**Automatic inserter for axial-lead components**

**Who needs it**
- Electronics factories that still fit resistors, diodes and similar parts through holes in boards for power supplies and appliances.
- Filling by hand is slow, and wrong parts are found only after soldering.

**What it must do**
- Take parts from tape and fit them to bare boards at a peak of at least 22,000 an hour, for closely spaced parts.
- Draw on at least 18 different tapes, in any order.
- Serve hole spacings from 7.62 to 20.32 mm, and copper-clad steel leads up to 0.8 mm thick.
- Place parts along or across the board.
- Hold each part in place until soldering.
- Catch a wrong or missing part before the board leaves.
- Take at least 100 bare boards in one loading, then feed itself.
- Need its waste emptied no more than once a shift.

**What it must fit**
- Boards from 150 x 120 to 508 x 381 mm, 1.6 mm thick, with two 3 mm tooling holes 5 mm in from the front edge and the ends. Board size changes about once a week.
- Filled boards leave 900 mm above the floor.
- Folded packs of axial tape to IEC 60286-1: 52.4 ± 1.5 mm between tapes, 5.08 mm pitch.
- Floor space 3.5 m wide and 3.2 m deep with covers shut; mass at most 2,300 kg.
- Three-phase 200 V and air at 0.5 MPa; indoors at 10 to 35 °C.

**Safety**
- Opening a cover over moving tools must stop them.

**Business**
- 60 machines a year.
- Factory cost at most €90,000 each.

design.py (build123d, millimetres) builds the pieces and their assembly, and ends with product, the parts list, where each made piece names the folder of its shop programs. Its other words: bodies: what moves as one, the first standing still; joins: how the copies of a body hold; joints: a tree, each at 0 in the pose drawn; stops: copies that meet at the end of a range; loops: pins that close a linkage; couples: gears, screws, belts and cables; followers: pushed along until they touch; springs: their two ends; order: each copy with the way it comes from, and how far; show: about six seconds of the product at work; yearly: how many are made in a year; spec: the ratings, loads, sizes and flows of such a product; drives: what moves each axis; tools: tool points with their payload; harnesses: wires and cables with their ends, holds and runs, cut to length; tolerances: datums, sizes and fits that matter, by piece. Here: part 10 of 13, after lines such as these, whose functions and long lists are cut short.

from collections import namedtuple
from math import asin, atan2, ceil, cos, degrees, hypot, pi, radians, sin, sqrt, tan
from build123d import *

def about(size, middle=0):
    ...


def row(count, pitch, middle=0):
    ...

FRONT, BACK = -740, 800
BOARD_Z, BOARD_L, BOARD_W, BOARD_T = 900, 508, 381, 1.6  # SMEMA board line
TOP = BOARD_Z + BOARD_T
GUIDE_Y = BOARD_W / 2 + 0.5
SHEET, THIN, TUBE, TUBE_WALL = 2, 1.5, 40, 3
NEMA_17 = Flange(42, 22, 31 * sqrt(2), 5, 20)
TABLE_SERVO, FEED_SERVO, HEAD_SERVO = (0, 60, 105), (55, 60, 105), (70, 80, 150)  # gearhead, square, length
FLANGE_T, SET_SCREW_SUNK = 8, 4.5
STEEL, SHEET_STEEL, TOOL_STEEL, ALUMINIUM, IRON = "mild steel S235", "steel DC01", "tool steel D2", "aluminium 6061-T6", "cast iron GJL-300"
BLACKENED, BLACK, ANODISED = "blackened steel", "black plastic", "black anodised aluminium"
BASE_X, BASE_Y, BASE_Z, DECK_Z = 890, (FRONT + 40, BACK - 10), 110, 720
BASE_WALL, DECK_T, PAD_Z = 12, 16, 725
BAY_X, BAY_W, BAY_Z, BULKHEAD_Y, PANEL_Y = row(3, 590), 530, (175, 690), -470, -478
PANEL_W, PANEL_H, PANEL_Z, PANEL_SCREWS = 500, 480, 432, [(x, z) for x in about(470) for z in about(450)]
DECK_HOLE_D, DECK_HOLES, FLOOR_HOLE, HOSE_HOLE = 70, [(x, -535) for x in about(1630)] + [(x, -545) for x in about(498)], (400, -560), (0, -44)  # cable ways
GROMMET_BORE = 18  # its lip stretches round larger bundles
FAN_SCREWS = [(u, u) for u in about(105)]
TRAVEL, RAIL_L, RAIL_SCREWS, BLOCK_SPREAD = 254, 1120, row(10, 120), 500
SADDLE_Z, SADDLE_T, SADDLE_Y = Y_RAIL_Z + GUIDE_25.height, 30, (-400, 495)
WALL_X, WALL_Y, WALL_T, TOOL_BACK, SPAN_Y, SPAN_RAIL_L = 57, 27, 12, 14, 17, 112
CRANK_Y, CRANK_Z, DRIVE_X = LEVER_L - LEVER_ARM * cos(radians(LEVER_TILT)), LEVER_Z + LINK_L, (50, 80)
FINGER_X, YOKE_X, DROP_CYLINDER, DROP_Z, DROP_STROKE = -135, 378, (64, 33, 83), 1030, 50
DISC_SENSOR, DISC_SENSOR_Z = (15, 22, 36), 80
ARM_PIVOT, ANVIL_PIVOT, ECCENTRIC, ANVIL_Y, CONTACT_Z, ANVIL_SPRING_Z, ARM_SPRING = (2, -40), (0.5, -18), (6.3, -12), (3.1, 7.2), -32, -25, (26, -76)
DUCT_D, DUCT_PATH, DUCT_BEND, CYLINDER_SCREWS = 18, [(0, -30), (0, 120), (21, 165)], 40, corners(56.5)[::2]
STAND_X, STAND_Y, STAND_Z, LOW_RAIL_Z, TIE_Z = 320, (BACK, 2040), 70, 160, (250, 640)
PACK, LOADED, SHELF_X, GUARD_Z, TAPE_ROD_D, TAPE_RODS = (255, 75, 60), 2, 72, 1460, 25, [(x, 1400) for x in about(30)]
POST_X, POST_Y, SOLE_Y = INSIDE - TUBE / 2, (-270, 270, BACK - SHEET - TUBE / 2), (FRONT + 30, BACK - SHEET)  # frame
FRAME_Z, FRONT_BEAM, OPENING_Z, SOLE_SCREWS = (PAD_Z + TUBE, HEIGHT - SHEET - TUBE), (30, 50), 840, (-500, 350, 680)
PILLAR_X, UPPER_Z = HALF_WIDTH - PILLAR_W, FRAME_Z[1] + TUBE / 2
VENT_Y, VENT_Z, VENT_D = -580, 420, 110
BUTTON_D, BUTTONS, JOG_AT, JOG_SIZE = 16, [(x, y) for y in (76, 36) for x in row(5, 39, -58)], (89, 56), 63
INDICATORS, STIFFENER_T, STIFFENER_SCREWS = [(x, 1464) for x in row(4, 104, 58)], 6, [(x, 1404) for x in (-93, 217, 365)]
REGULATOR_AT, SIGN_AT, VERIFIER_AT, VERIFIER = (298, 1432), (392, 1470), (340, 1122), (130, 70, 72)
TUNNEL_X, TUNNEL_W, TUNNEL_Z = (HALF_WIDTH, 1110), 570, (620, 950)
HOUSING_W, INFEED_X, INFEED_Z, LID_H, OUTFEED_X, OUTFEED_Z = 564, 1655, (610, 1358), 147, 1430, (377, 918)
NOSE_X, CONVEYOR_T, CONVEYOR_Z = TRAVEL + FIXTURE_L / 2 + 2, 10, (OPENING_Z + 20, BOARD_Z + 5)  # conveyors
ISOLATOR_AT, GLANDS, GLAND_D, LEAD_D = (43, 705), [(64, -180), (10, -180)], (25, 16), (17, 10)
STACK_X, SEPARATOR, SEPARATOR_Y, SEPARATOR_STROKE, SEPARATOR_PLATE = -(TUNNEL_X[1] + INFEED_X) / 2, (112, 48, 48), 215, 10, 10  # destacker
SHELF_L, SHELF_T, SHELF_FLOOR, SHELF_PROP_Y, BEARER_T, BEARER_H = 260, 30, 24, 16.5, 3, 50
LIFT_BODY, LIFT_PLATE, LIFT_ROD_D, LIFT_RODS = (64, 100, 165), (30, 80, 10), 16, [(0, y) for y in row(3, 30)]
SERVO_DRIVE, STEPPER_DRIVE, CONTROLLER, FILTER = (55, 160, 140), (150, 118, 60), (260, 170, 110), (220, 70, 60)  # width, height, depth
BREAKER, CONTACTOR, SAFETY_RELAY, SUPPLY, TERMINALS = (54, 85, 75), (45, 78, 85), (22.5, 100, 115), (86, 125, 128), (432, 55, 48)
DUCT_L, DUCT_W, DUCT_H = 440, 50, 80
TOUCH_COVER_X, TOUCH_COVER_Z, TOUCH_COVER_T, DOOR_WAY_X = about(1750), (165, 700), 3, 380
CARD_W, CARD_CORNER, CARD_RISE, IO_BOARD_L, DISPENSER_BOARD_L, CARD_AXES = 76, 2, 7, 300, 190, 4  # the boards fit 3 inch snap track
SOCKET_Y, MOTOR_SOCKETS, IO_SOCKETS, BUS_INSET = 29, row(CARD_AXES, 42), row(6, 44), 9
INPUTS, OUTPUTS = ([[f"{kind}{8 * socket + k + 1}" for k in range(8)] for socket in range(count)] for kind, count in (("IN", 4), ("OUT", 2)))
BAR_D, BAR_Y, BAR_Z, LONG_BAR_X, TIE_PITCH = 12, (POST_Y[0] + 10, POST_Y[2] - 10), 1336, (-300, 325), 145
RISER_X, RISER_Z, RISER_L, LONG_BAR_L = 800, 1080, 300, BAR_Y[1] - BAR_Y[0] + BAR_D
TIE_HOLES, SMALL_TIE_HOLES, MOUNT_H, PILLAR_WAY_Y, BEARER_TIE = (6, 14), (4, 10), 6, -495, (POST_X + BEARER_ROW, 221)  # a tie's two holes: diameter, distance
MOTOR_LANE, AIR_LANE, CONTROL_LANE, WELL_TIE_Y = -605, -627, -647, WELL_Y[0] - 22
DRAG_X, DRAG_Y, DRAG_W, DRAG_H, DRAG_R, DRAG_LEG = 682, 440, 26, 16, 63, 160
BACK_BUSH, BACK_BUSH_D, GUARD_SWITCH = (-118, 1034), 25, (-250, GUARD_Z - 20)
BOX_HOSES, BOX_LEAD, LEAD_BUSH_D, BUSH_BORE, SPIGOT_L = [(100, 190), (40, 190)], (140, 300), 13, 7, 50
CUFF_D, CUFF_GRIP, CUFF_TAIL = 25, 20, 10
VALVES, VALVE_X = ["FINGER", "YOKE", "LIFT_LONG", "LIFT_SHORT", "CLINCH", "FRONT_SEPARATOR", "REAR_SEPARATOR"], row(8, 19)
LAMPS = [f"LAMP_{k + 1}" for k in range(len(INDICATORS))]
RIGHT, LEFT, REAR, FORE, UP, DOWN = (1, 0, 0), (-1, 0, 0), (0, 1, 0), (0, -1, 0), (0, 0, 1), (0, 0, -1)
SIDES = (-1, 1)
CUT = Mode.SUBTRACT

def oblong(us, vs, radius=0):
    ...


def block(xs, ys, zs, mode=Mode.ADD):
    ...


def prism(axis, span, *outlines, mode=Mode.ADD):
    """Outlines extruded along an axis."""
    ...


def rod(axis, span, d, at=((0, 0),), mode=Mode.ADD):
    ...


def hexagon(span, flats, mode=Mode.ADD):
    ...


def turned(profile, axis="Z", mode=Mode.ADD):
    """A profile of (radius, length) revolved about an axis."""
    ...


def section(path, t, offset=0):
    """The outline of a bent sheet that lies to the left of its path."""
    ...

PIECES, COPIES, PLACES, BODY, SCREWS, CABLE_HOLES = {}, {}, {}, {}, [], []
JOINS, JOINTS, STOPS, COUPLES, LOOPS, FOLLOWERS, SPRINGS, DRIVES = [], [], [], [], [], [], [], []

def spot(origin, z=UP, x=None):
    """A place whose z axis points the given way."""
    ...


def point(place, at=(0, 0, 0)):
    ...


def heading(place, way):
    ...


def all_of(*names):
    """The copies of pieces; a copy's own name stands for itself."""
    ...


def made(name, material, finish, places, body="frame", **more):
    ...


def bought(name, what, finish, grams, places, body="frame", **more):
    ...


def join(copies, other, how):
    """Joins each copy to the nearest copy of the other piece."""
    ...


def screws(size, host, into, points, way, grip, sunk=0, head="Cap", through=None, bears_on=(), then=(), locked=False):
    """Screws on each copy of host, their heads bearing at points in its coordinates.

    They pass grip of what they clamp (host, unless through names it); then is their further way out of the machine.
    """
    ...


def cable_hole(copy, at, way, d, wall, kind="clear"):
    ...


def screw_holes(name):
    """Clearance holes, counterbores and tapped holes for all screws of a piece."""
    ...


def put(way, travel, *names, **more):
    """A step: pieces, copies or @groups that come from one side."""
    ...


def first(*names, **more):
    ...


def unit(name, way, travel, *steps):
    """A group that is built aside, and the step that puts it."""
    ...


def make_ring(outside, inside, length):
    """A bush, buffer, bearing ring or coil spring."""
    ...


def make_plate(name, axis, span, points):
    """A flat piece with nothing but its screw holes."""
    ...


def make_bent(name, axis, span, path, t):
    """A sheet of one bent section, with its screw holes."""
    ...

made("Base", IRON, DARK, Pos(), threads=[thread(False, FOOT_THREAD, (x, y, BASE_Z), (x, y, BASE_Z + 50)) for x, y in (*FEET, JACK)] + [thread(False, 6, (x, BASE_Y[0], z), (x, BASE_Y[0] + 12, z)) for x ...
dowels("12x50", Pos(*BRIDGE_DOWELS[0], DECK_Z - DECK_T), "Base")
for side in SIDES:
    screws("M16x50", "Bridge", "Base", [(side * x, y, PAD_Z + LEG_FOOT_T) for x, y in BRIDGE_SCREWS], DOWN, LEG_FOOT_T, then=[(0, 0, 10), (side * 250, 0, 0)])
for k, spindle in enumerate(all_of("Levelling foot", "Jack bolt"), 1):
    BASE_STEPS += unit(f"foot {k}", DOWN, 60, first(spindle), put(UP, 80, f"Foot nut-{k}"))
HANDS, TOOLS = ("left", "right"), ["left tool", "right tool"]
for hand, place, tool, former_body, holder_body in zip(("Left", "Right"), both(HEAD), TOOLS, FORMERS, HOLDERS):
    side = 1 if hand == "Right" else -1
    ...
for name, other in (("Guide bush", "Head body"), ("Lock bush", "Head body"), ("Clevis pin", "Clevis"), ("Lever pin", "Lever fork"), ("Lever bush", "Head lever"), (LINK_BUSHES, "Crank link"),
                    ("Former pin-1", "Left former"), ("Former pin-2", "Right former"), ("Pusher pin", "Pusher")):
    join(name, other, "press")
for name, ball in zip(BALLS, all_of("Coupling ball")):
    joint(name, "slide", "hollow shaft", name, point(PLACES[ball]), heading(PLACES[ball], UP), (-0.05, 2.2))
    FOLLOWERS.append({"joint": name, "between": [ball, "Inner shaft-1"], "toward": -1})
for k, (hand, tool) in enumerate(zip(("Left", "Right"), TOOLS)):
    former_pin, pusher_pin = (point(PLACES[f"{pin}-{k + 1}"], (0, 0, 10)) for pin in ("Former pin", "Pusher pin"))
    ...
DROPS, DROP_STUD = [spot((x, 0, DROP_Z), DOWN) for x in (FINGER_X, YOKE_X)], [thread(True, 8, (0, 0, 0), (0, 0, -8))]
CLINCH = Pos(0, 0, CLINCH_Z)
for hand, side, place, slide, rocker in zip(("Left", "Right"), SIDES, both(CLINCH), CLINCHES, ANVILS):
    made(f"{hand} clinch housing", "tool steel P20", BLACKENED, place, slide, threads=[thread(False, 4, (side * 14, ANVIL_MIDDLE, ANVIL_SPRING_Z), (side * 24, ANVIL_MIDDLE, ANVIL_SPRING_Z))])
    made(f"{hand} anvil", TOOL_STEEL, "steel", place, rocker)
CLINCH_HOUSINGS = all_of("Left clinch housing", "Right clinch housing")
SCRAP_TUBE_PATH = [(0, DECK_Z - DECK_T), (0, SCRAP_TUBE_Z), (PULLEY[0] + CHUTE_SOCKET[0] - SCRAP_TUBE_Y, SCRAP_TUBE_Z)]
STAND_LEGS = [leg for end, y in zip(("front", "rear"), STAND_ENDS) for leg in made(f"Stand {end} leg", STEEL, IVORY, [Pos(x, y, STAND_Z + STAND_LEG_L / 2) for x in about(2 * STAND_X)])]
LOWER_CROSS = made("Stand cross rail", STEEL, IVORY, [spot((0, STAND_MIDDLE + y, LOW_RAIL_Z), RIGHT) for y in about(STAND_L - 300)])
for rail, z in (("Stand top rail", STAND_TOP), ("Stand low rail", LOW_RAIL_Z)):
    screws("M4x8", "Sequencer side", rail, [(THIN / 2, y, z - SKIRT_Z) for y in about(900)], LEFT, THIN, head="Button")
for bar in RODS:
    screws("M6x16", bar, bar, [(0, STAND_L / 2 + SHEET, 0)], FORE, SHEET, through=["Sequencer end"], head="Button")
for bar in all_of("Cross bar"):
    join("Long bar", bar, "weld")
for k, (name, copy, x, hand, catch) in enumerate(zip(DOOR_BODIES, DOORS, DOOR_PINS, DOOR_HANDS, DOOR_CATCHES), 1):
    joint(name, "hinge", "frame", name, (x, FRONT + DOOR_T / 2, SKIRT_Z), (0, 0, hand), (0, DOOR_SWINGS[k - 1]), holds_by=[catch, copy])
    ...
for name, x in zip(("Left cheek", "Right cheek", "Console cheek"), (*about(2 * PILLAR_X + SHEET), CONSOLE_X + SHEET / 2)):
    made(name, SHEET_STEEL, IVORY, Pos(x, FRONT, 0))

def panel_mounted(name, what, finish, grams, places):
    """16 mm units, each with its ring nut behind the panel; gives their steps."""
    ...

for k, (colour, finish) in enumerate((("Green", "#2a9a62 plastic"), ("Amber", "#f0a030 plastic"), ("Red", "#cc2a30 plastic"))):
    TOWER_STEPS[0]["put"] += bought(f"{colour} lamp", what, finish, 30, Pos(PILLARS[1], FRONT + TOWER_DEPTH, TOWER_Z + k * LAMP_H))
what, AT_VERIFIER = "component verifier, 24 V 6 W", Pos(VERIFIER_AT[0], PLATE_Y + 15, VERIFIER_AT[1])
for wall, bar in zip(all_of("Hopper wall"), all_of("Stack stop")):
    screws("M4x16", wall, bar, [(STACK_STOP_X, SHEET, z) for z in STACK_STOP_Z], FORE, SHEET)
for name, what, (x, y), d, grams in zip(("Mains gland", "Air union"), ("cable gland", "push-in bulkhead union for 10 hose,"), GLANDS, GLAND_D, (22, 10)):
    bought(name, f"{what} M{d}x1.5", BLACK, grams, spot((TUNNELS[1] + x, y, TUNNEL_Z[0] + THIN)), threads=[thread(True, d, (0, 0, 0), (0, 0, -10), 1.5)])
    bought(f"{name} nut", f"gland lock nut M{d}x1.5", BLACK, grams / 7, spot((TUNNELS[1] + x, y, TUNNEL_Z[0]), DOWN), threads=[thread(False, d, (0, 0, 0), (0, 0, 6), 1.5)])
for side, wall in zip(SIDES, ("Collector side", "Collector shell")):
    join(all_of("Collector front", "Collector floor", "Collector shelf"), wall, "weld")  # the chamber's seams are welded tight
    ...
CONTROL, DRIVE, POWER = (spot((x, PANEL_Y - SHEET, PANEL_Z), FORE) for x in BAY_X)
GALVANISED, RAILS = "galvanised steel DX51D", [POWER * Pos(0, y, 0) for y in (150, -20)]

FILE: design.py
made("IO board", "FR4", "green", [PLACES[track] * Pos(0, 0, CARD_RISE) for track in all_of("IO track")])
bought("Servo drive", "servo drive, three-phase 200 V, to 750 W, safe torque off", "#30343a plastic", 1200, [DRIVE * Pos(x, 110, 0) for x in row(4, 80)])
bought("Stepper drive", "four-axis stepper drive 24 V 3 A with encoder inputs, safe torque off", BLACK, 720, [DRIVE * Pos(x, -135, 0) for x in about(200)])
bought("Mains filter", "mains filter, three-phase 250 V 20 A", "zinc steel", 1100, POWER * Pos(0, -175, 0))
bought("Hat rail", "top-hat rail 35 x 7.5 x 440", "zinc steel", 160, RAILS)
bought("Wire duct", "slotted wiring duct 50 x 80 x 440", "grey plastic", 150, [CONTROL * Pos(0, -25, 0), DRIVE * Pos(0, -25, 0), POWER * Pos(0, 50, 0), POWER * Pos(0, -90, 0)], material="PVC")
bought("Breaker", "circuit breaker, three poles, 16 A", "#d8d8d4 plastic", 330, RAILS[0] * Pos(-180, 0, 7.5))
bought("Contactor", "contactor, four poles and a mirror contact, 18 A, coil 24 V", "grey plastic", 360, [RAILS[0] * Pos(x, 0, 7.5) for x in row(3, 60, -60)])
bought("Safety relay", "safety relay, two channels, 24 V", "#d8b820 plastic", 190, RAILS[0] * Pos(60, 0, 7.5))
bought("Power supply", "power supply 200 V to 24 V 480 W", "aluminium", 1500, RAILS[0] * Pos(140, 0, 7.5))
bought("Terminal strip", "row of 70 terminals 4 mm2 with earth and fuse terminals", "grey plastic", 700, RAILS[1] * Pos(0, 0, 7.5))
bought("Bay fan", "fan 120 x 25, 24 V 4 W, with guard", BLACK, 160, [spot((side * (BAY_X[2] + BAY_W / 2 + 21), VENT_Y, VENT_Z), (-side, 0, 0)) for side in SIDES])
made("Touch cover", "PC", "clear", Pos(0, BASE_Y[0], 0))
ON_RAILS = all_of("Breaker", "Contactor", "Safety relay", "Power supply")
join(ON_RAILS, "Hat rail-1", "snap")
join("Terminal strip", "Hat rail-2", "snap")
join("IO board", "IO track", "snap")
screws("M4x6", "IO track-1", "Control panel", [(x, 0, 2) for x in about(200)], DOWN, 2, head="Button")
join("IO track-2", "Console cheek", "glue")  # by foam tape, as the cheek's other face is in view
for name, size, panel in (("Controller", CONTROLLER, "Control"), ("Servo drive", SERVO_DRIVE, "Drive"), ("Stepper drive", STEPPER_DRIVE, "Drive"), ("Mains filter", FILTER, "Power")):
    screws("M4x8", name, f"{panel} panel", [(0, y, 3) for y in about(size[1] + 12)], DOWN, 3, head="Button")
for duct, panel in zip(all_of("Wire duct"), ("Control", "Drive", "Power", "Power")):
    screws("M4x6", duct, f"{panel} panel", [(x, 0, 1.5) for x in about(DUCT_L - 40)], DOWN, 1.5, head="Button")
screws("M4x6", "Hat rail", "Power panel", [(x, 0, 1) for x in about(DUCT_L - 20)], DOWN, 1, head="Button")
for panel in ("Control", "Drive", "Power"):
    screws("M6x16", f"{panel} panel", "Base", [(x, y, 0) for x, y in PANEL_SCREWS], DOWN, SHEET, head="Button")
screws("M4x40", "Bay fan", "Base", [(x, y, 25) for x, y in FAN_SCREWS], DOWN, 25)
screws("M5x12", "Touch cover", "Base", [(x - side * 10, -TOUCH_COVER_T, z) for side, x in zip(SIDES, TOUCH_COVER_X) for z in about(400, PANEL_Z)] + [(x, -TOUCH_COVER_T, PANEL_Z) for x in about(BAY_W + 20)], REAR, TOUCH_COVER_T)


def make_bay_fan():
    with BuildPart() as fan:
        prism("Z", (0, 25), oblong(about(120), about(120), 6))
        for r in range(22, 56, 7):
            turned(oblong((r, r + 5.5), (0, 25)), mode=CUT)
        block(about(116), about(4), (21, 25))
        block(about(4), about(116), (21, 25))
        screw_holes("Bay fan")
    return fan.part


ELECTRIC_STEPS = [
    put(RIGHT, 100, "Bay fan-1"), put(LEFT, 100, "Bay fan-2"),
    *unit("control panel", FORE, 300, first("Control panel"), put(FORE, 30, "Controller", "Wire duct-1", "IO track-1"), put(FORE, 120, "IO board-1")),
    *unit("drive panel", FORE, 300, first("Drive panel"), put(FORE, 30, "Servo drive", "Stepper drive", "Wire duct-2")),
    *unit("power panel", FORE, 300, first("Power panel"), put(FORE, 30, "Hat rail", "Mains filter", "Wire duct-3", "Wire duct-4"), put(FORE, 80, *ON_RAILS, "Terminal strip"))]


# ================================================================ Wiring and hoses
# Supplies: three-phase 200 V, 10 A, by the mains lead to isolator, 16 A breaker, filter and two contactors in series; 24 V 20 A from the
#   power supply (6 A fuses before it) to fused terminals; air at 0.5 MPa by the supply hose to the union, filter regulator, dump valve and manifold.
# Feed, table x and table y servos (2.8 A each), head servo (4.4 A, brake 24 V 0.4 A): servo drives 1 to 4; 0.75 screened and encoder cables.
# Infeed steppers (1.2 A) and stack lift (2.8 A): stepper drive 1, through the junction box; span steppers (1.7 A), outfeed steppers: stepper drive 2; 0.34 screened.
# Twenty dispenser steppers (1.7 A, four at a time) with their index sensors: five dispenser boards on the controller's second bus; their own leads.
#   The boards' 24 V passes the fourth poles of both contactors.
# Blower (200 V 2.5 A): third contactor; 5x0.75. Bay fans (0.2 A), screen (0.5 A): fused terminals. Camera, verifier with its test probe, lead contacts, disc sensor: the controller.
# Seven valves, reed switches, light sensors, sill and lamp keys, indicators: IO board 1. Console keys, beam receiver, outfeed sensor, tower: IO board 2.
# Two stop buttons, the switches of hood, infeed lid, sequencer guard and tape bin (4x0.5) and those of two bay doors lie in series in both channels of the safety relay,
#   which drops the contactors, the dump valve and the torque enable of all six drives until the console's last key resets it. The drives' logic and the head's brake take 24 V from fused terminals.
Cable = namedtuple("Cable", "kind d")
SERVO_CABLE, BRAKE_CABLE, ENCODER_CABLE = Cable("4x0.75 screened robot cable", 6.9), Cable("6x0.75 screened cable", 8), Cable("4x0.14 screened robot cable", 4.6)
STEPPER_CABLE, SPAN_CABLE, BUS_CABLE = Cable("4x0.34 screened cable", 5.4), Cable("8x0.34 screened robot cable", 7), Cable("4x0.75 screened cable", 6.9)
SENSOR_CABLE, CONTACT_CABLE, SIGNAL_CABLE = Cable("3x0.25 cable", 4.3), Cable("3x0.25 robot cable", 4.3), Cable("5x0.25 cable", 5)
VALVE_CABLE, DATA_CABLE, SAFETY_CABLE, PAIR_CABLE = Cable("8x0.25 cable", 6.2), Cable("6x0.25 screened cable", 5.6), Cable("4x0.5 cable", 5.7), Cable("2x0.5 cable", 5)
MAINS_CABLE, BLOWER_CABLE, PATCH_CABLE = Cable("4x2.5 cable", 9.6), Cable("5x0.75 cable", BUSH_BORE), Cable("Cat6", 5)
WORK_HOSE, MAIN_HOSE, SUPPLY_HOSE, SCRAP_HOSE = Cable("black PU hose 4x2.5", 4), Cable("PU hose 8x5", 8), Cable("brown PU hose 10x6.5", LEAD_D[1]), Cable("grey PU hose 20x16", 20)
DISPENSER_CABLE, LINK_CABLE, PROBE_CABLE = Cable("2x0.75 cable", 5.4), Cable("2x0.25 screened cable", 4.5), Cable("4x0.25 screened cable", 5)
WIRE_D = {"0.25": 1.3, "0.75": 2.2, "1.5": 2.9, "2.5": 3.6, "4": 4.2}
CORE_COLOURS = ("brown", "black", "grey", "white", "blue", "pink", "red", "violet")
PLUG_REACH = {"JST": 2.8, "Micro-Fit": 8, "pluggable": 10, "M8": 30, "M12": 40, "M17": 52, "D-sub": 34, "RJ45": 22, "USB-A": 24, "ferrule": 5, "screw": 2, "solder": 2, "ring": 11}
BUS, SUPPLY_NETS, LOOMS = ["+24V", "GND", "BUS_A", "BUS_B"], ["+24V", "GND"], []
SIGNALS = ("_5V", "_0V", "_A", "_B", "_HOME", "_KEY")  # cores that carry next to nothing


def xyz(at):
    return [round(v, 3) + 0 for v in at]


def laid_curve(spots, first_way, last_way):
    """The even curve of a cable through points, from one heading to another."""
    ways = [first_way, *(((b - a) / (b - a).length ** 2 + (c - b) / (c - b).length ** 2).normalized() for a, b, c in zip(spots, spots[1:], spots[2:])), last_way]
    arcs = []
    for a, b, u, v in zip(spots, spots[1:], ways, ways[1:]):
        near, far = (2 * (b - a).length / 3 / (1 + max(way.dot((b - a).normalized()), 0)) for way in (u, v))
        arcs.append(Edge.make_bezier(a, a + u * near, b - v * far, b))
    return arcs


class Loom:
    """A harness. Its runs are written from the root outward, and its holds point that way.

    It is laid after the step that puts a copy, or its last end; what comes later is plugged or tied as it arrives.
    """

    def __init__(self, name, after=None):
        self.after, self.entry = after, {"name": name, "ends": {}, "holds": {}, "runs": [], "wires": [], "cables": []}
        self.stations, self.seats, self.tied, self.pins, self.board_nets, self.runs, self.lines = {}, {}, {}, {}, {}, [], []
        LOOMS.append(self)

    def end(self, name, on, by, at, out, place=Pos(), **more):
        at, out = point(place, at), heading(place, out).normalized()
        self.entry["ends"][name] = {**({"on": on} if on else {}), "by": by, "at": xyz(at), "out": xyz(out), "keyed": "marker sleeve", **more}
        self.stations[name] = at + out * PLUG_REACH.get(by.split()[0], 0), out, -out
        return name

    def socket(self, name, board, number, at, reach, nets, board_nets=None, **more):
        """A plug on a made board."""
        out = heading(PLACES[board], UP)
        self.entry["ends"][name] = {"board": board, "ref": f"J{number}", "out": xyz(out), "keyed": "marker sleeve", **more}
        self.stations[name] = point(PLACES[board], (*at, BOARD_T + reach)), out, -out
        self.pins[name], self.board_nets[name] = nets, dict(zip(nets, board_nets or nets))
        return name

    def io_plug(self, name, board, number, *nets):
        return self.socket(name, board, number, (IO_SOCKETS[number - 4], SOCKET_Y), 17.6, ["+24V", *nets, *[None] * (8 - len(nets)), "GND"], ["VM", *(INPUTS + OUTPUTS)[number - 4], "GND"], fitted_in_place=True)

    def bus_plug(self, name, board, number, nets=BUS):
        length = IO_BOARD_L if board in all_of("IO board") else DISPENSER_BOARD_L
        return self.socket(name, board, number, (SIDES[number - 1] * (length / 2 - BUS_INSET), SOCKET_Y), 16.4, nets, BUS)

    def hold(self, kind, at, along, group="holds", **more):
        name, along = f"{kind} {len(self.stations) + 1}", Vector(along).normalized()
        self.entry[group][name], self.stations[name] = {**more, "at": xyz(at), "along": xyz(along)}, (Vector(at), along, along)
        return name

    def fork(self, at, along):
        return self.hold("fork", at, along)

    def strip(self, at, along, **more):
        return self.hold("strip", at, along, "ends", by="strip", **more)

    def tie(self, copy, at, side, along, wall=0, holes=TIE_HOLES):
        """The bundle lies on a face of the copy; through a wall the tie passes by two holes."""
        name, side = self.hold("tie", at, along, tie=copy), Vector(side).normalized()
        self.seats[name], self.tied[name] = side, (Vector(at), (copy, side, along, wall, holes))
        for offset in about(holes[1]) if wall else ():
            cable_hole(copy, Vector(at) + side.cross(Vector(along)) * offset, -side, holes[0], wall)
        return name

    def on_deck(self, x, y, along):
        return self.tie("Base-1", (x, y, DECK_Z), UP, along, DECK_T)

    def on_bar(self, bar, at, side, along):
        return self.tie(bar, Vector(at) + Vector(side).normalized() * BAR_D / 2, side, along)

    def ties_between(self, a, b):
        """Further ties at an even pitch, where a run goes straight along one bar or face."""
        ties = [self.tied[name] for name in (a, b) if isinstance(name, str) and name in self.tied]
        if len(ties) < 2 or ties[0][1] != ties[1][1]:
            return []
        (start, (copy, side, along, wall, holes)), (end, _) = ties
        count = ceil((end - start).length / TIE_PITCH) if (end - start).get_angle(Vector(along)) < 3 else 1
        return [self.tie(copy, start + Vector(*(round(v * k / count) for v in end - start)), side, along, wall, holes) for k in range(1, count)]

    def on_riser(self, hand, side, along):
        ties = [self.on_bar(f"Riser bar-{SIDES.index(hand) + 1}", (hand * RISER_X, BAR_Y[0], z), side, along) for z in about(RISER_L - 100, RISER_Z)]
        return ties if along == UP else ties[::-1]

    def on_cross_bar(self, x, side, along):
        return self.on_bar("Cross bar-1", (x, BAR_Y[0], BAR_Z), side, along)

    def on_long_bar(self, k, y, side, along):
        return self.on_bar(f"Long bar-{k + 1}", (LONG_BAR_X[k], y, BAR_Z + BAR_D), side, along)

    def on_mount(self, mount, along):
        return self.tie(mount, point(PLACES[mount], (0, 0, MOUNT_H)), heading(PLACES[mount], UP), along)

    def on_panel(self, panel, x, z, along):
        return self.tie(f"{panel} panel-1", (x, PANEL_Y - SHEET, z), FORE, along, SHEET)

    def run(self, *via, slack=1, **more):
        """Ends and holds in turn, with the points between them; gives the last."""
        via = [station for a, b in zip(via, via[1:]) for station in (a, *self.ties_between(a, b))] + [*via[-1:]]
        stops = [k for k, station in enumerate(via) if isinstance(station, str)]
        self.runs += [(via[a], [Vector(p) for p in via[a + 1:b]], via[b], slack, more) for a, b in zip(stops, stops[1:])]
        return via[-1]

    def pin(self, end, net):
        nets = self.pins.setdefault(end, [])
        if net not in nets:
            nets.append(net)
        return str(nets.index(net) + 1)

    def net(self, net, *ends):
        return ">".join(dict.fromkeys(self.board_nets.get(end, {}).get(net, net) for end in ends))

    def cable(self, cable, a, b, nets=(), amps=0.1):
        colours = iter(CORE_COLOURS)
        cores = [[self.net(net, a, b), self.pin(a, net), self.pin(b, net), "green-yellow" if net == "PE" else next(colours), 0 if net == "PE" else 0.05 if net.endswith(SIGNALS) else amps] for net in nets]
        self.entry["cables"].append({**cable._asdict(), "from": a, "to": b, **({"cores": cores} if cores else {})})
        self.lines.append((a, b, cable.d))

    def wires(self, mm2, colour, amps, nets, *ends):
        """A wire of each net from end to end."""
        for a, b in zip(ends, ends[1:]):
            for net in nets:
                kind = [f"{mm2} mm2 green-yellow"] if net == "PE" else [f"{mm2} mm2 {colour}", amps]
                self.entry["wires"].append([self.net(net, a, b), f"{a}.{self.pin(a, net)}", f"{b}.{self.pin(b, net)}", *kind])
                self.lines.append((a, b, WIRE_D[mm2]))

    def beyond(self, station, behind=None):
        """All ends and holds that the runs reach from a station, without going back."""
        onward = [b for a, _, b, *_ in self.runs if a == station] + [a for a, _, b, *_ in self.runs if b == station and behind]
        return {station}.union(*(self.beyond(other, station) for other in onward if other != behind))

    def bundle(self, station, behind=None):
        far = self.beyond(station, behind)
        return sorted(d for a, b, d in self.lines if (a in far) != (b in far))

    def harness(self):
        """Finds its steps, lifts each tied bundle clear of its seat, and cuts the free runs to length."""
        hosts = [(station, STEP_OF[station[key]]) for group in ("ends", "holds") for station in self.entry[group].values() for key in ("on", "board", "tie", "by") if station.get(key) in STEP_OF]
        laid = STEP_OF[self.after] if self.after else max(step for _, step in hosts)
        for station, step in [(self.entry, laid), *((station, step) for station, step in hosts if step > laid and not station.pop("held_off", False))]:
            station["after"] = STEPS[step]["put"][0]
        for name, side in self.seats.items():
            ds = self.bundle(name)
            at, *ways = self.stations[name]
            at += side * (max(sum(ds[-2:]), 1.2 * hypot(*ds) * (len(ds) > 2)) / 2 + (2.5 if len(ds) > 2 else 0.5))
            self.stations[name], self.entry["holds"][name]["at"] = (at, *ways), xyz(at)
        for a, points, b, slack, more in self.runs:
            length = 0
            if "dressed" not in more and "in" not in more:
                arcs = laid_curve([self.stations[a][0], *points, self.stations[b][0]], self.stations[a][1], self.stations[b][2])
                length, points = ceil(sum(arc.length for arc in arcs) + slack), [] if "chain" in more else [arc @ t for arc in arcs for t in (0.25, 0.5, 0.75, 1)][:-1]
                more = {"cover": "ties", **more} if len(self.bundle(b, a)) > 3 and length > 150 else more
            self.entry["runs"].append({"via": [a, length, *map(xyz, points), b], **more})
        return self.entry


def nets_of(prefix, *nets):
    return [net if net == "PE" else f"{prefix}_{net}".upper().replace(" ", "_") for net in nets]


def make_energy_chain():
    """Side links and inner crossbars, bent toward the front, with the fixed end's foot"""
    inner, outer = about(DRAG_H, DRAG_R)
    with BuildPart() as chain:
        for width, low, high, mode in ((DRAG_W, inner, outer, Mode.ADD), (DRAG_W - 6, inner + 1.5, outer, CUT)):
            prism("X", about(width), section([(0, high), (-DRAG_LEG - high, high, high - 0.5), (-DRAG_LEG - high, -high, high - 0.5), (0, -high)], high - low), mode=mode)
        block((-DRAG_W / 2 - 14, -DRAG_W / 2), (-40, 0), (-outer, 3 - outer))
        screw_holes("Energy chain")
    return chain.part


def make_chain_arm():
    """Tows the energy chain's upper end."""
    rise = DECK_Z + 2 * DRAG_R + DRAG_H + 1 - SADDLE_Z - SADDLE_T
    return make_bent("Chain arm", "Y", about(24), [(-45, 0), (0, 0), (0, rise), (DRAG_X + 15 - RAIL_L / 2, rise)], 3)


def make_tie_mount():
    with BuildPart() as mount:
        prism("Z", (0, 2), oblong(about(28), about(28), 3))
        block(about(16), about(12), (2, MOUNT_H))
        block(about(6), about(12), (2, MOUNT_H - 1.5), CUT)
    return mount.part


def make_snap_bush(hole, bore_d):
    """Its collar lies on the sheet at z = 0, and its barb springs out behind."""
    r = hole / 2
    with BuildPart() as bush:
        turned([(bore_d / 2, 3), (r + 2, 3), (r + 2, 0), (r, 0), (r, -SHEET), (r + 0.5, -SHEET), (r - 0.5, -7), (bore_d / 2, -7)])
    return bush.part


def make_deck_grommet():
    """Its raised membrane closes a deck hole round the cables, and keeps offcuts out of the bay."""
    r, lip = DECK_HOLE_D / 2, GROMMET_BORE / 2
    with BuildPart() as grommet:
        turned([(lip, 3), (r + 5, 3, 2), (r + 5, 0), (r + 0.3, 0), (r + 0.3, -5), (r - 1, -7), (r - 3, -7), (r - 3, 1), (lip, 1)])
    return grommet.part


def make_hose_spigot():
    return make_ring(DUCT_D, DUCT_D - 2, SPIGOT_L)


def make_hose_cuff():
    """It is pushed over a tube that ends at z = 0; the hose is bonded to its other end."""
    with BuildPart() as cuff:
        turned([(DUCT_D / 2 + 1, -CUFF_GRIP), (CUFF_D / 2, -CUFF_GRIP), (CUFF_D / 2, 0), (SCRAP_HOSE.d / 2, CUFF_TAIL), (DUCT_D / 2 - 1, CUFF_TAIL), (DUCT_D / 2 - 1, 0), (DUCT_D / 2 - 0.15, 0), (DUCT_D / 2 - 0.15, 2 - CUFF_GRIP)])
    return cuff.part


def make_guard_switch():
    with BuildPart() as switch:
        rod("Z", (-28, 8), BUTTON_D)
        hexagon((0, 4), 22)
    return switch.part


def make_cover_switch():
    return make_plate("Cover switch", "Z", (0, 13), oblong(about(50), about(25), 3))


BACK_BUSH_AT, BOX_BACK = Vector(BACK_BUSH[0], BACK, BACK_BUSH[1]), PLACES["Collector back-1"]
bought("Energy chain", "energy chain 26 x 16, radius 63, 520 long", BLACK, 70, Pos(DRAG_X, DRAG_Y, DECK_Z + DRAG_R + DRAG_H / 2), material="PA6")
made("Chain arm", STEEL, "zinc steel", Pos(RAIL_L / 2, DRAG_Y, SADDLE_Z + SADDLE_T), "saddle")
MOUNT = ("Tie mount", "self-adhesive cable tie mount 28 x 28", "white plastic", 2)
PILLAR_MOUNTS = bought(*MOUNT, [spot((-PILLAR_X - SHEET, PILLAR_WAY_Y, z), LEFT, UP) for z in (975, 1180)], material="PA6")
RAIL_MOUNTS = bought(*MOUNT, [spot((x, lane * (GUIDE_Y + CONVEYOR_T), 885), (0, lane, 0)) for lane, x in ((-1, 825), (-1, 1080), (1, 1080))])
INFEED_MOUNTS = bought(*MOUNT, [spot((SHEET - INFEED_X, 50, 790), RIGHT, UP)])
bought("Back bush", "snap bush for a hole of 25", BLACK, 2, spot(BACK_BUSH_AT, REAR), material="PA6")
join(bought("Deck grommet", "split membrane grommet for a hole of 70, bundles of 18 to 32", "black rubber", 20, [Pos(*at, DECK_Z) for at in DECK_HOLES], material="rubber EPDM"), "Base", "press")
bought("Lead bush", "strain relief bush for a hole of 13", BLACK, 1, BOX_BACK * spot((BOX_LEAD[0], 0, BOX_LEAD[1]), REAR), material="PA6")
LID_SWITCH, BIN_SWITCH = spot((-TUNNEL_X[1] - SHEET, -240, INFEED_Z[1] - 40), LEFT), Pos(-180, PLACES[LOWER_CROSS[0]].position.Y, LOW_RAIL_Z + TUBE / 2)
bought("Cover switch", "flat coded magnetic safety switch, two channels, 24 V", "#a8565a plastic", 30, [LID_SWITCH, BIN_SWITCH])
bought("Guard magnet", "coded actuator for the safety switch", "#dedad0 plastic", 12,
       [Pos(GUARD_SWITCH[0], BACK + 22, GUARD_Z - 4), Pos(LID_SWITCH.position.X - 16, LID_SWITCH.position.Y, INFEED_Z[1]), BIN_SWITCH * spot((46, 0, 3), DOWN)])
CUFFED = ["Scrap duct-1", "Hose spigot-1", "Scrap tube-1", "Hose spigot-2"]
TUBE_ENDS = [spot((0, *DUCT_PATH[0]), DOWN), Pos(0, 0, SPIGOT_L), spot((0, *SCRAP_TUBE_PATH[0]), DOWN), Pos(0, 0, SPIGOT_L)]
bought("Hose cuff", "push-on cuff for suction hose 20 x 16", "grey rubber", 8, [PLACES[tube] * end for tube, end in zip(CUFFED, TUBE_ENDS)], [BODY[tube] for tube in CUFFED], material="rubber PU")
JOINS += [[cuff, tube, "press"] for cuff, tube in zip(all_of("Hose cuff"), CUFFED)]
join(PILLAR_MOUNTS, "Left cheek", "glue")
join(INFEED_MOUNTS, "Loading end-1", "glue")
join(RAIL_MOUNTS[:2], "Outfeed front rail", "glue")
join(RAIL_MOUNTS[2:], "Outfeed rear rail", "glue")
join("Back bush", "Upper back", "snap")
join("Lead bush", "Collector back", "snap")
JOINS += [[magnet, cover, "glue"] for magnet, cover in zip(all_of("Guard magnet"), all_of("Sequencer guard", "Infeed lid", "Tape bin"))]
for switch, seat_of_switch in zip(all_of("Cover switch"), ("Infeed end-1", LOWER_CROSS[0])):
    screws("M4x16", switch, seat_of_switch, [(x, 0, 13) for x in about(36)], DOWN, 13)
screws("M4x12", "Energy chain", "Base", [(-DRAG_W / 2 - 7, y, 3 - DRAG_R - DRAG_H / 2) for y in about(24, -20)], DOWN, 3, head="Button", locked=True)
screws("M4x12", "Chain arm", "Saddle", [(x, 0, 3) for x in about(20, -27)], DOWN, 3, head="Button", locked=True)
GUARD_SWITCH_STEPS = panel_mounted("Guard switch", "coded magnetic safety switch M16, two channels, 24 V", "#a8565a plastic", 25, [spot((GUARD_SWITCH[0], BACK, GUARD_SWITCH[1]), REAR)])

# ---- Motor cables: from the drive bay over the deck, and up the risers
DRIVE_BOTTOM, DRIVE_FRONT = -SERVO_DRIVE[1] / 2, STEPPER_DRIVE[2]


def servo_cables(loom, name, drive, root, motor, size, fork):
    """Power and encoder cable from a drive, by way of two holds, to a servo of this size."""
    (gearhead, square, length), brake = size, ("BRAKE", "BRAKE_0") * (size is HEAD_SERVO)
    for what, plug, depth, round_plug, along, cable, nets, amps in (
            ("power", f"pluggable 5.08 {4 + len(brake)}", 85, f"M17 {4 + len(brake)}", 39, BRAKE_CABLE if brake else SERVO_CABLE, ("U", "V", "W", "PE", *brake), 4.4 if brake else 2.8),
            ("encoder", "D-sub 9", 115, "M12 4", 14, ENCODER_CABLE, ("5V", "0V", "DATA_A", "DATA_B"), 0.1)):
        near = loom.end(f"{name} {what} drive", drive, plug, (0, DRIVE_BOTTOM, depth), FORE, PLACES[drive], row=RIGHT)
        far = loom.end(f"{name} {what}", motor, round_plug, (square / 2 + 12, 0, along - FLANGE_T - gearhead - length), RIGHT, PLACES[motor])
        loom.run(near, root)
        loom.run(fork, far)
        loom.cable(cable, near, far, nets_of(name, *nets), amps)


def stepper_plug(loom, name, drive, axis, root, pins=4):
    plug = loom.end(f"{name} drive", drive, f"Micro-Fit 2x{pins // 2}", (row(4, 18)[axis], STEPPER_DRIVE[1] / 4 - 12, DRIVE_FRONT), UP, PLACES[drive], row=RIGHT)
    loom.run(plug, root)
    return plug


def motor_trunk(loom, side, drives):
    """Gives its forks under the drives, and its holds at the deck hole, the corner, before the riser, beside the table, the conveyor and the long bar."""
    out, inward = (side, 0, 0), (-side, 0, 0)
    forks = [loom.fork((PLACES[drive].position.X + side * 80, -595, 380), out) for drive in drives]
    hole, corner, strip = loom.fork((side * 320, MOTOR_LANE, DECK_Z + 22), out), loom.on_deck(side * 620, MOTOR_LANE, out), loom.on_deck(side * 730, -400, REAR)
    loom.run(*forks)
    loom.run(forks[-1], (side * 262, -575, 455), loom.on_panel("Drive", side * 222, 610, UP), (side * 247, -543, DECK_Z - 3), hole, cover="spiral")
    loom.run(hole, *(loom.on_deck(side * x, MOTOR_LANE, out) for x in (400, 510)), corner, strip)
    beside = loom.run(strip, loom.on_deck(side * 730, -120, REAR))
    bearer = loom.tie(f"Conveyor bearer-{SIDES.index(side) + 1}", (side * BEARER_TIE[0], BEARER_TIE[1], CONVEYOR_Z[0]), UP, out, CONVEYOR_Z[0] - OPENING_Z)
    loom.run(beside, loom.on_deck(side * 730, 90, REAR), (side * 750, 205, 805), bearer)
    top = loom.run(strip, (side * 770, -275, 830), *loom.on_riser(side, inward, UP), *(loom.on_cross_bar(side * x, DOWN, inward) for x in (640, 450)), loom.on_long_bar(side > 0, -110, DOWN, REAR))
    return forks, hole, corner, strip, beside, bearer, top


COILS, ENCODER = ("A1", "A2", "B1", "B2"), ("5V", "0V", "TRACK_A", "TRACK_B")
loom = Loom("Left motors", "Drive panel-1")
forks, hole, corner, before_riser, beside_table, bearer, top = motor_trunk(loom, -1, ["Servo drive-1"])
fork = loom.run(top, *(loom.on_long_bar(0, y, DOWN, REAR) for y in (180, 470)), (-270, 610, 1180), loom.fork((-240, 480, 1019), FORE))
servo_cables(loom, "feed", "Servo drive-1", forks[0], "Feed servo-1", FEED_SERVO, fork)
box = PLACES["Junction box-1"].position
cable_hole("Infeed housing-1", box, UP, 80, THIN)
terminals, fork = loom.end("junction box", "Junction box-1", "screw", box, UP, row=REAR, pitch=3.5), loom.fork(box + (0, 0, 90), DOWN)
loom.run(bearer, loom.tie("Housing bearer-1", (STACK_X, BEARER_TIE[1], CONVEYOR_Z[0]), UP, LEFT, BEARER_T), (-1450, 221, 865), (-1525, 180, 828), (-1580, -70, 800), fork, terminals)
for axis, (name, motor, at, out, way, cable, nets) in enumerate((
        ("infeed rear", "Conveyor stepper-1", (-1627, BEARER_TIE[1], 862), DOWN, [(-1630, 170, 795), loom.on_mount(INFEED_MOUNTS[0], FORE), (-1610, -110, 780)], STEPPER_CABLE, COILS),
        ("infeed front", "Conveyor stepper-2", (-1627, -BEARER_TIE[1], 862), DOWN, [], STEPPER_CABLE, COILS),
        ("stack lift", "Stack lift-1", (STACK_X - LIFT_BODY[0] / 2, 0, 770), LEFT, [], SPAN_CABLE, (*COILS, "HOME", "0V")))):
    lead = loom.end(name, motor, "lead", at, out)
    loom.run(lead, *way, fork, slack=35 if name == "infeed front" else 1)  # the rails move in for narrow boards
    amps = 2.8 if name == "stack lift" else 1.2
    loom.cable(cable, stepper_plug(loom, name, "Stepper drive-1", axis + 1, forks[0], len(nets)), terminals, nets_of(name, *nets), amps)
    loom.cable(cable, terminals, lead, nets_of(name, *nets), amps)

loom = Loom("Right motors", "Clinch foot-1")
forks, hole, corner, before_riser, beside_table, bearer, top = motor_trunk(loom, 1, all_of("Servo drive")[1:])
fixed = loom.run(beside_table, loom.on_deck(648, 110, REAR), loom.on_deck(644, 300, REAR), loom.on_deck(570, DRAG_Y + 10, REAR), loom.on_deck(DRAG_X, DRAG_Y + 10, FORE))
towed = loom.tie("Chain arm-1", (DRAG_X, DRAG_Y, DECK_Z + 2 * DRAG_R + DRAG_H + 1), DOWN, REAR, 3)
loom.run(fixed, towed, slack=2 * DRAG_LEG + 10, chain=True)
fork = loom.run(towed, (DRAG_X - 6, 505, 905), (625, 490, 980), loom.fork((550, 462, 990), LEFT))
servo_cables(loom, "table x", "Servo drive-2", forks[0], "Table servo-2", TABLE_SERVO, fork)
servo_cables(loom, "table y", "Servo drive-3", forks[1], "Table servo-1", TABLE_SERVO, loom.run(corner, loom.fork((750, -530, 765), REAR)))
fork = loom.run(top, loom.on_long_bar(1, 240, DOWN, REAR), (306, 330, 1341), (288, 412, 1422), loom.fork((280, 340, TOP + CRANK_Z), FORE))
servo_cables(loom, "head", "Servo drive-4", forks[2], "Head servo-1", HEAD_SERVO, fork)
well = loom.run(hole, (380, -530, DECK_Z + 6), loom.on_deck(370, -400, REAR), loom.on_deck(295, WELL_TIE_Y, REAR))
for axis, (name, motor, way, at, out, slack) in enumerate((
        ("head span", "Span stepper-1", [top, (250, -15, 1305), (125, 15, 1190)], (110, SPAN_Y, PLACES["Span stepper-1"].position.Z + NEMA_17.square / 2), UP, 1),
        ("clinch span", "Span stepper-2", [well, (290, -55, DECK_Z + 4)], point(PLACES["Span stepper-2"], (0, 0, -62)), RIGHT, 4))):
    loom.run(*way, loom.end(name, motor, "M12 8", at, out), slack=slack)
    loom.cable(SPAN_CABLE, stepper_plug(loom, name, "Stepper drive-2", axis, forks[2], 8), name, nets_of(name, *COILS, *ENCODER), 1.7)
for axis, (name, lane, way, mounts) in enumerate((("outfeed front", -1, [before_riser, (735, -245, 790), (765, -214, 868)], RAIL_MOUNTS[:2]), ("outfeed rear", 1, [bearer], RAIL_MOUNTS[2:])), 2):
    motor = f"Conveyor stepper-{axis + 1}"
    ties = [loom.on_mount(mount, RIGHT) for mount in mounts]
    loom.run(*way, ties[0], slack=60)  # the rails move in for narrow boards
    loom.run(*ties, loom.end(name, motor, "M8 4", (PLACES[motor].position.X - NEMA_17.square / 2, lane * BEARER_TIE[1], PLACES[motor].position.Z), LEFT))
    loom.cable(STEPPER_CABLE, stepper_plug(loom, name, "Stepper drive-2", axis, forks[2]), name, nets_of(name, *COILS), 1.2)

# ---- Terminal strip: the middle of each group; field cables enter in front, panel wires from above
TERMINAL_X = dict(zip(("blower", "mains fuses", "drive fuses", "control fuses", "bin", "guard", "lid", "left stop", "supply", "hood", "right stop", "mains"), (*row(4, 40, -140), *row(2, 25, -30), *row(2, 25, 30), *row(4, 40, 140))))
SAFETY_CHAIN, PHASES = ("right stop", "hood", "left stop", "lid", "guard", "bin"), ("L1", "L2", "L3")


def field_terminals(loom, group):
    return loom.end(f"{group} terminals", "Terminal strip-1", "ferrule", (TERMINAL_X[group], 0, TERMINALS[2] - 8), UP, PLACES["Terminal strip-1"], row=RIGHT, pitch=6.2)


def channels(*links):
    return [f"SAFE_{channel}{link}" for link in links for channel in "AB"]


def safety_cable(loom, name, root, way, switch, by, at, out, **more):
    """Both channels go out to a switch, and come back to the next pair of terminals."""
    link, terminals = SAFETY_CHAIN.index(name), field_terminals(loom, name)
    loom.run(terminals, root)
    loom.run(*way, loom.end(name, switch, by, at, out, PLACES[switch], **more))
    loom.cable(SAFETY_CABLE, terminals, name, channels(link, link + 1), 0.05)


def branch(loom, source, way, name, on, by, at, out, cable, nets=(), amps=0.1, place=Pos(), slack=1, **more):
    """A cable or hose from an end that is there, off the trunk at the first of way, to a new end."""
    loom.run(*way, loom.end(name, on, by, at, out, place, **more), slack=slack)
    loom.cable(cable, source, name, nets, amps)


def light_sensor(loom, source, way, net, k):
    branch(loom, source, way, net.lower().replace("_", " "), f"Light sensor-{k}", "M8 3", (0, 0, -20), DOWN, SENSOR_CABLE, [*SUPPLY_NETS, net], place=PLACES[f"Light sensor-{k}"])


# ---- Control cables: from the control bay to sensors, valves, console and sequencer
loom = Loom("Controls", "Clinch foot-1")
BAY_IO, CONSOLE_IO = all_of("IO board")
far_fork, forks = loom.fork((410, -615, 420), LEFT), [loom.fork((x, -590, 380), LEFT) for x in (-600, -675, -745)]
hole = loom.run(far_fork, (295, -620, 425), (-295, -620, 415), *forks, (-820, -560, 460), loom.on_panel("Control", -812, 610, UP), loom.fork((-815, -535, DECK_Z + 30), UP))
for name, by, x, fork in (("sequencer bus", "M12 4", -70, 2), ("camera port", "M12 8", -95, 2), ("verifier port", "M12 8", -20, 1), ("contact port", "M8 3", 5, 1), ("code port", "M8 3", -45, 1), ("screen port", "RJ45", 50, 0)):
    loom.run(loom.end(name, "Controller-1", by, (x + 65, -CONTROLLER[1] / 2, 88), FORE, PLACES["Controller-1"], **({"amps": 4} if fork == 2 else {})), forks[fork])

for name, number, fork, nets in (("deck inputs", 4, 2, ("LIFT_DOWN", "LIFT_READY", "LIFT_UP", "BOARD_IN")), ("head inputs", 5, 2, ("FINGER_UP", "YOKE_UP")), ("sequencer inputs", 6, 1, ("PART_THERE",)),
                                 ("key inputs", 7, 1, ("LAMP_KEY", "SILL_KEY")), ("valve outputs", 8, 0, VALVES), ("lamp outputs", 9, 0, LAMPS)):
    loom.run(loom.io_plug(name, BAY_IO, number, *nets), forks[fork])
loom.run(loom.bus_plug("console bus", BAY_IO, 2), forks[0])
low, high = (loom.on_mount(mount, UP) for mount in PILLAR_MOUNTS)
loom.run(hole, low, high)
for switch in ("Beam sensor-1", "Lamp switch-1"):
    cable_hole("Left cheek-1", PLACES[switch].position, LEFT, 14, SHEET)
branch(loom, "sequencer inputs", [low, (-845, -535, 1050), (-872, -600, 1057)], "beam sender", "Beam sensor-1", "M8 3", PLACES["Beam sensor-1"].position, LEFT, PAIR_CABLE, SUPPLY_NETS)
branch(loom, "key inputs", [low, (-872, -514, 1235)], "lamp key", "Lamp switch-1", "M8 3", PLACES["Lamp switch-1"].position, LEFT, PAIR_CABLE, ["+24V", "LAMP_KEY"])
branch(loom, "key inputs", [hole], "sill key", "Pale button-8", "solder", (0, 0, -28), DOWN, PAIR_CABLE, ["+24V", "SILL_KEY"], place=PLACES["Pale button-8"])
safety_cable(loom, "left stop", far_fork, [high, (-850, -505, 1370)], "Stop switch-1", "screw", (0, 0, -45), DOWN, row=RIGHT, pitch=4)
beside_post = loom.run(hole, (-825, -480, 805), loom.on_deck(-825, -300, REAR))
light_sensor(loom, "deck inputs", [beside_post, loom.on_deck(-830, -90, REAR)], "BOARD_IN", 2)
way = [beside_post, (-826, -252, 790), (-834, -249, 855), loom.tie("Post-1", (-POST_X, POST_Y[0] + TUBE / 2, 890), REAR, LEFT, TUBE_WALL, SMALL_TIE_HOLES), (-1100, -240, 888), (-1140, -240, 930),
       *(loom.tie("Infeed end-1", (*tuple(LID_SWITCH.position)[:2], z), LEFT, UP, SHEET, SMALL_TIE_HOLES) for z in (1020, 1190))]
safety_cable(loom, "lid", far_fork, way, "Cover switch-1", "lead", (0, 12.5, 6), REAR)
middle = loom.run(hole, (-775, -580, 815), loom.on_deck(-590, CONTROL_LANE, RIGHT), loom.on_deck(-220, CONTROL_LANE, RIGHT))
well = loom.run(middle, *(loom.on_deck(-115, y, REAR) for y in (-520, -310, WELL_TIE_Y)))
branch(loom, "deck inputs", [well, (-120, -45, 718), (-140, 0, 610)], "lift switches", "Lift cylinder-1", "M12 5", (-22.5, 10, 545), LEFT, SIGNAL_CABLE, [*SUPPLY_NETS, "LIFT_DOWN", "LIFT_READY", "LIFT_UP"])
carried = loom.tie("Clinch carriage-1", point(CLINCH, (-42, WALL_Y + WALL_T, -172)), REAR, UP, WALL_T, SMALL_TIE_HOLES)
loom.run(well, (-115, -10, 700), (-110, 70, 620), (-65, 60, 595), carried)
strip = loom.run(carried, loom.strip(point(CLINCH, (-42, 42, -95)), UP, body="clinch"))
loom.cable(CONTACT_CABLE, "contact port", strip, ["LEFT_LEAD", "RIGHT_LEAD", "GND"], 0.01)
for k, (side, hand, way) in enumerate(zip(SIDES, HANDS, ([], [(-15, 44, 800)])), 1):  # each closes to its anvil, whose housing is wired to 0 V
    ring = loom.end(f"{hand} contact", f"Contact nut-{k}", "ring M3", point(PLACES[f"Contact nut-{k}"], (0, 0, 2.4)), (0, 1, -1), row=(side, 0, 0))
    loom.run(strip, *way, ring, slack=5)
    loom.wires("0.25", "blue flex", 0.01, [f"{hand}_lead".upper()], strip, ring)
    ring = loom.end(f"{hand} return", f"Clinch cover-{k}", "ring M3", (side * 19, -ANVIL_Y[0] - 2.5, -66), (side, 0, 0), PLACES[CLINCH_HOUSINGS[k - 1]], row=FORE)
    loom.run(strip, *way, point(CLINCH, (side * 52, 14, -62)), ring, slack=5)
    loom.wires("0.25", "black flex", 0.01, ["GND"], strip, ring)
right = loom.run(middle, loom.on_deck(180, CONTROL_LANE, RIGHT), loom.on_deck(590, CONTROL_LANE, RIGHT), (770, -590, 790), loom.tie("Right cheek-1", (PILLAR_X, PILLAR_WAY_Y, 1000), LEFT, UP, SHEET))
fork = loom.run(right, loom.fork((640, -470, 1220), LEFT))
loom.run(fork, loom.bus_plug("console board", CONSOLE_IO, 2))
loom.cable(BUS_CABLE, "console bus", "console board", BUS, 0.5)
loom.run(fork, loom.io_plug("outfeed inputs", CONSOLE_IO, 5, "BOARD_OUT"))
loom.run(loom.end("board out", "Light sensor-3", "M8 3", (0, 0, -20), DOWN, PLACES["Light sensor-3"]), loom.on_deck(830, -90, FORE), loom.on_deck(825, -390, FORE), right)
loom.cable(SENSOR_CABLE, "outfeed inputs", "board out", [*SUPPLY_NETS, "BOARD_OUT"])
branch(loom, "screen port", [right, (750, -485, 1200)], "screen link", "Screen-1", "RJ45", (50, -60, -28), DOWN, PATCH_CABLE, place=PLACES["Screen-1"])
cross = loom.run(hole, (-812, -470, 825), (-803, -330, 860), *loom.on_riser(-1, FORE, UP), *(loom.on_cross_bar(x, FORE, RIGHT) for x in (-660, -470)))
lamps = loom.run(cross, loom.on_cross_bar(-270, FORE, RIGHT))
strip = loom.run(lamps, (-205, -262, 1400), loom.strip((INDICATORS[0][0] - 40, -240, INDICATORS[0][1]), RIGHT))
loom.cable(SIGNAL_CABLE, "lamp outputs", strip, ["+24V", *LAMPS])
ends = [loom.end(lamp.lower(), copy, "solder", (0, 0, -28), DOWN, PLACES[copy], row=UP, pitch=6) for lamp, copy in zip(LAMPS, all_of("Indicator"))]
forks = [strip, *(loom.fork((x - 15, -240, z), RIGHT) for x, z in INDICATORS[:-1])]
loom.run(*forks, dressed=True)
loom.wires("0.25", "red", 0.2, ["+24V"], strip, *ends)
for lamp, end, fork, (x, z) in zip(LAMPS, ends, forks[1:] + forks[-1:], INDICATORS):
    loom.run(fork, (x, -240, z), end, dressed=True)
    loom.wires("0.25", "blue", 0.05, [lamp], strip, end)
head = loom.run(lamps, *(loom.on_cross_bar(x, FORE, RIGHT) for x in (-20, 220)))
branch(loom, "verifier port", [head, (300, -255, 1290), (340, -150, 1190)], "verifier", "Verifier-1", "M12 8", (0, VERIFIER[1] / 2, 10), REAR, DATA_CABLE, nets_of("verifier", *SUPPLY_NETS, "TX_A", "TX_B", "RX_A", "RX_B"), 0.25, AT_VERIFIER)
branch(loom, "camera port", [head, (295, -245, 1300), (290, -198, 1235)], "camera", "Camera-1", "M12 8", (0, 0, -22), DOWN, DATA_CABLE, nets_of("camera", *SUPPLY_NETS, "TX_A", "TX_B", "RX_A", "RX_B"), 0.2, PLACES["Camera-1"])
for k, (name, way) in enumerate((("finger", [lamps, (-185, -250, 1295)]), ("yoke", [head, (310, -250, 1295)])), 1):
    branch(loom, "head inputs", way, f"{name} switch", f"Drop cylinder-{k}", "M8 3", (0, 0, -DROP_CYLINDER[2]), DOWN, SENSOR_CABLE, [*SUPPLY_NETS, f"{name}_up".upper()], place=DROPS[k - 1])
branch(loom, "code port", [head, (315, -252, 1288), (415, -60, 1235)], "disc sensor", "Disc sensor-1", "M8 3", (DISC_SENSOR[0] / 2, 0, DISC_SENSOR[2] / 2), UP, SENSOR_CABLE, [*SUPPLY_NETS, "DISC_CODE"], place=PLACES["Disc sensor-1"])
valves = loom.run(cross, (-385, -255, 1375), *(loom.on_long_bar(0, y, UP, REAR) for y in (-130, 100, 340)))
branch(loom, "valve outputs", [valves], "valves", "Valve manifold-1", "D-sub 9", (30, 40, 12), REAR, VALVE_CABLE, ["+24V", *VALVES], 0.3, PLACES["Valve manifold-1"], row=RIGHT)
loom.run(field_terminals(loom, "control fuses"), far_fork)
branch(loom, "control fuses terminals", [valves], "dump valve", "Valve manifold-1", "M8 3", (VALVE_X[0], 38, 42), REAR, PAIR_CABLE, ["SAFE_24", "AUX_0"], place=PLACES["Valve manifold-1"])
rear = loom.run(valves, loom.on_long_bar(0, 560, UP, REAR))
safety_cable(loom, "guard", far_fork, [rear, (-275, 660, 1400)], "Guard switch-1", "lead", (0, 0, -28), DOWN)
fork = loom.run(rear, (-255, 660, 1330), (-135, 690, 1110), loom.fork(BACK_BUSH_AT - (0, 25, 0), REAR))
DISPENSER_BUS = ["DISPENSER_24", "DRIVE_0", *BUS[2:]]
loom.run(fork, BACK_BUSH_AT + (0, 45, 0), loom.bus_plug("dispenser boards", "Dispenser board-1", 2, DISPENSER_BUS))
loom.run(field_terminals(loom, "drive fuses"), far_fork)
loom.cable(DISPENSER_CABLE, "drive fuses terminals", "dispenser boards", DISPENSER_BUS[:2], 3.5)
loom.cable(LINK_CABLE, "sequencer bus", "dispenser boards", DISPENSER_BUS[2:])
light_sensor(loom, "sequencer inputs", [fork, BACK_BUSH_AT + (3, 15, 0), (-72, 850, 1020), (-60, 857, 965), (-30, 858, 935)], "PART_THERE", 1)
way = [fork, BACK_BUSH_AT + (0, 20, -4), (-75, 875, 1022), (-62, 885, 960), (-110, 880, 900), (-250, 855, 890),
       *(loom.tie(STAND_LEGS[0], (-STAND_X, STAND_Y[0] + TUBE, z), REAR, DOWN, TUBE_WALL, SMALL_TIE_HOLES) for z in (820, 300)), (-290, 900, 205)]
safety_cable(loom, "bin", far_fork, way, "Cover switch-2", "lead", (-25, 0, 6), LEFT)

loom = Loom("Test leads")
plug = loom.end("probe", "Test probe-1", "M8 4", (0, 22, 34), REAR, PLACES["Test probe-1"])
way = [plug, (50, 490, 1110), (270, 520, 1310), *(loom.on_long_bar(1, y, UP, FORE) for y in (420, -60)), (360, -135, 1310), (385, -140, 1170)]
branch(loom, plug, way, "verifier", "Verifier-1", "M8 4", (40, VERIFIER[1] / 2, -10), REAR, PROBE_CABLE, nets_of("test", "FORCE_A", "SENSE_A", "FORCE_B", "SENSE_B"), place=AT_VERIFIER)

loom = Loom("Right pillar", "Clinch foot-1")
root = loom.fork((790, -590, 490), UP)
low, middle, high = (loom.tie("Right cheek-1", (PILLAR_X + SHEET, PILLAR_WAY_Y, z), RIGHT, UP, SHEET) for z in row(3, 125, 1185))
loom.run(root, loom.on_panel("Power", 820, 625, UP), (825, -520, DECK_Z), low, middle, high)
safety_cable(loom, "right stop", root, [high], "Stop switch-2", "screw", (0, 0, -45), DOWN, row=RIGHT, pitch=4)
fork = loom.run(low, (815, -440, 1140), loom.fork((700, -425, 1170), LEFT))
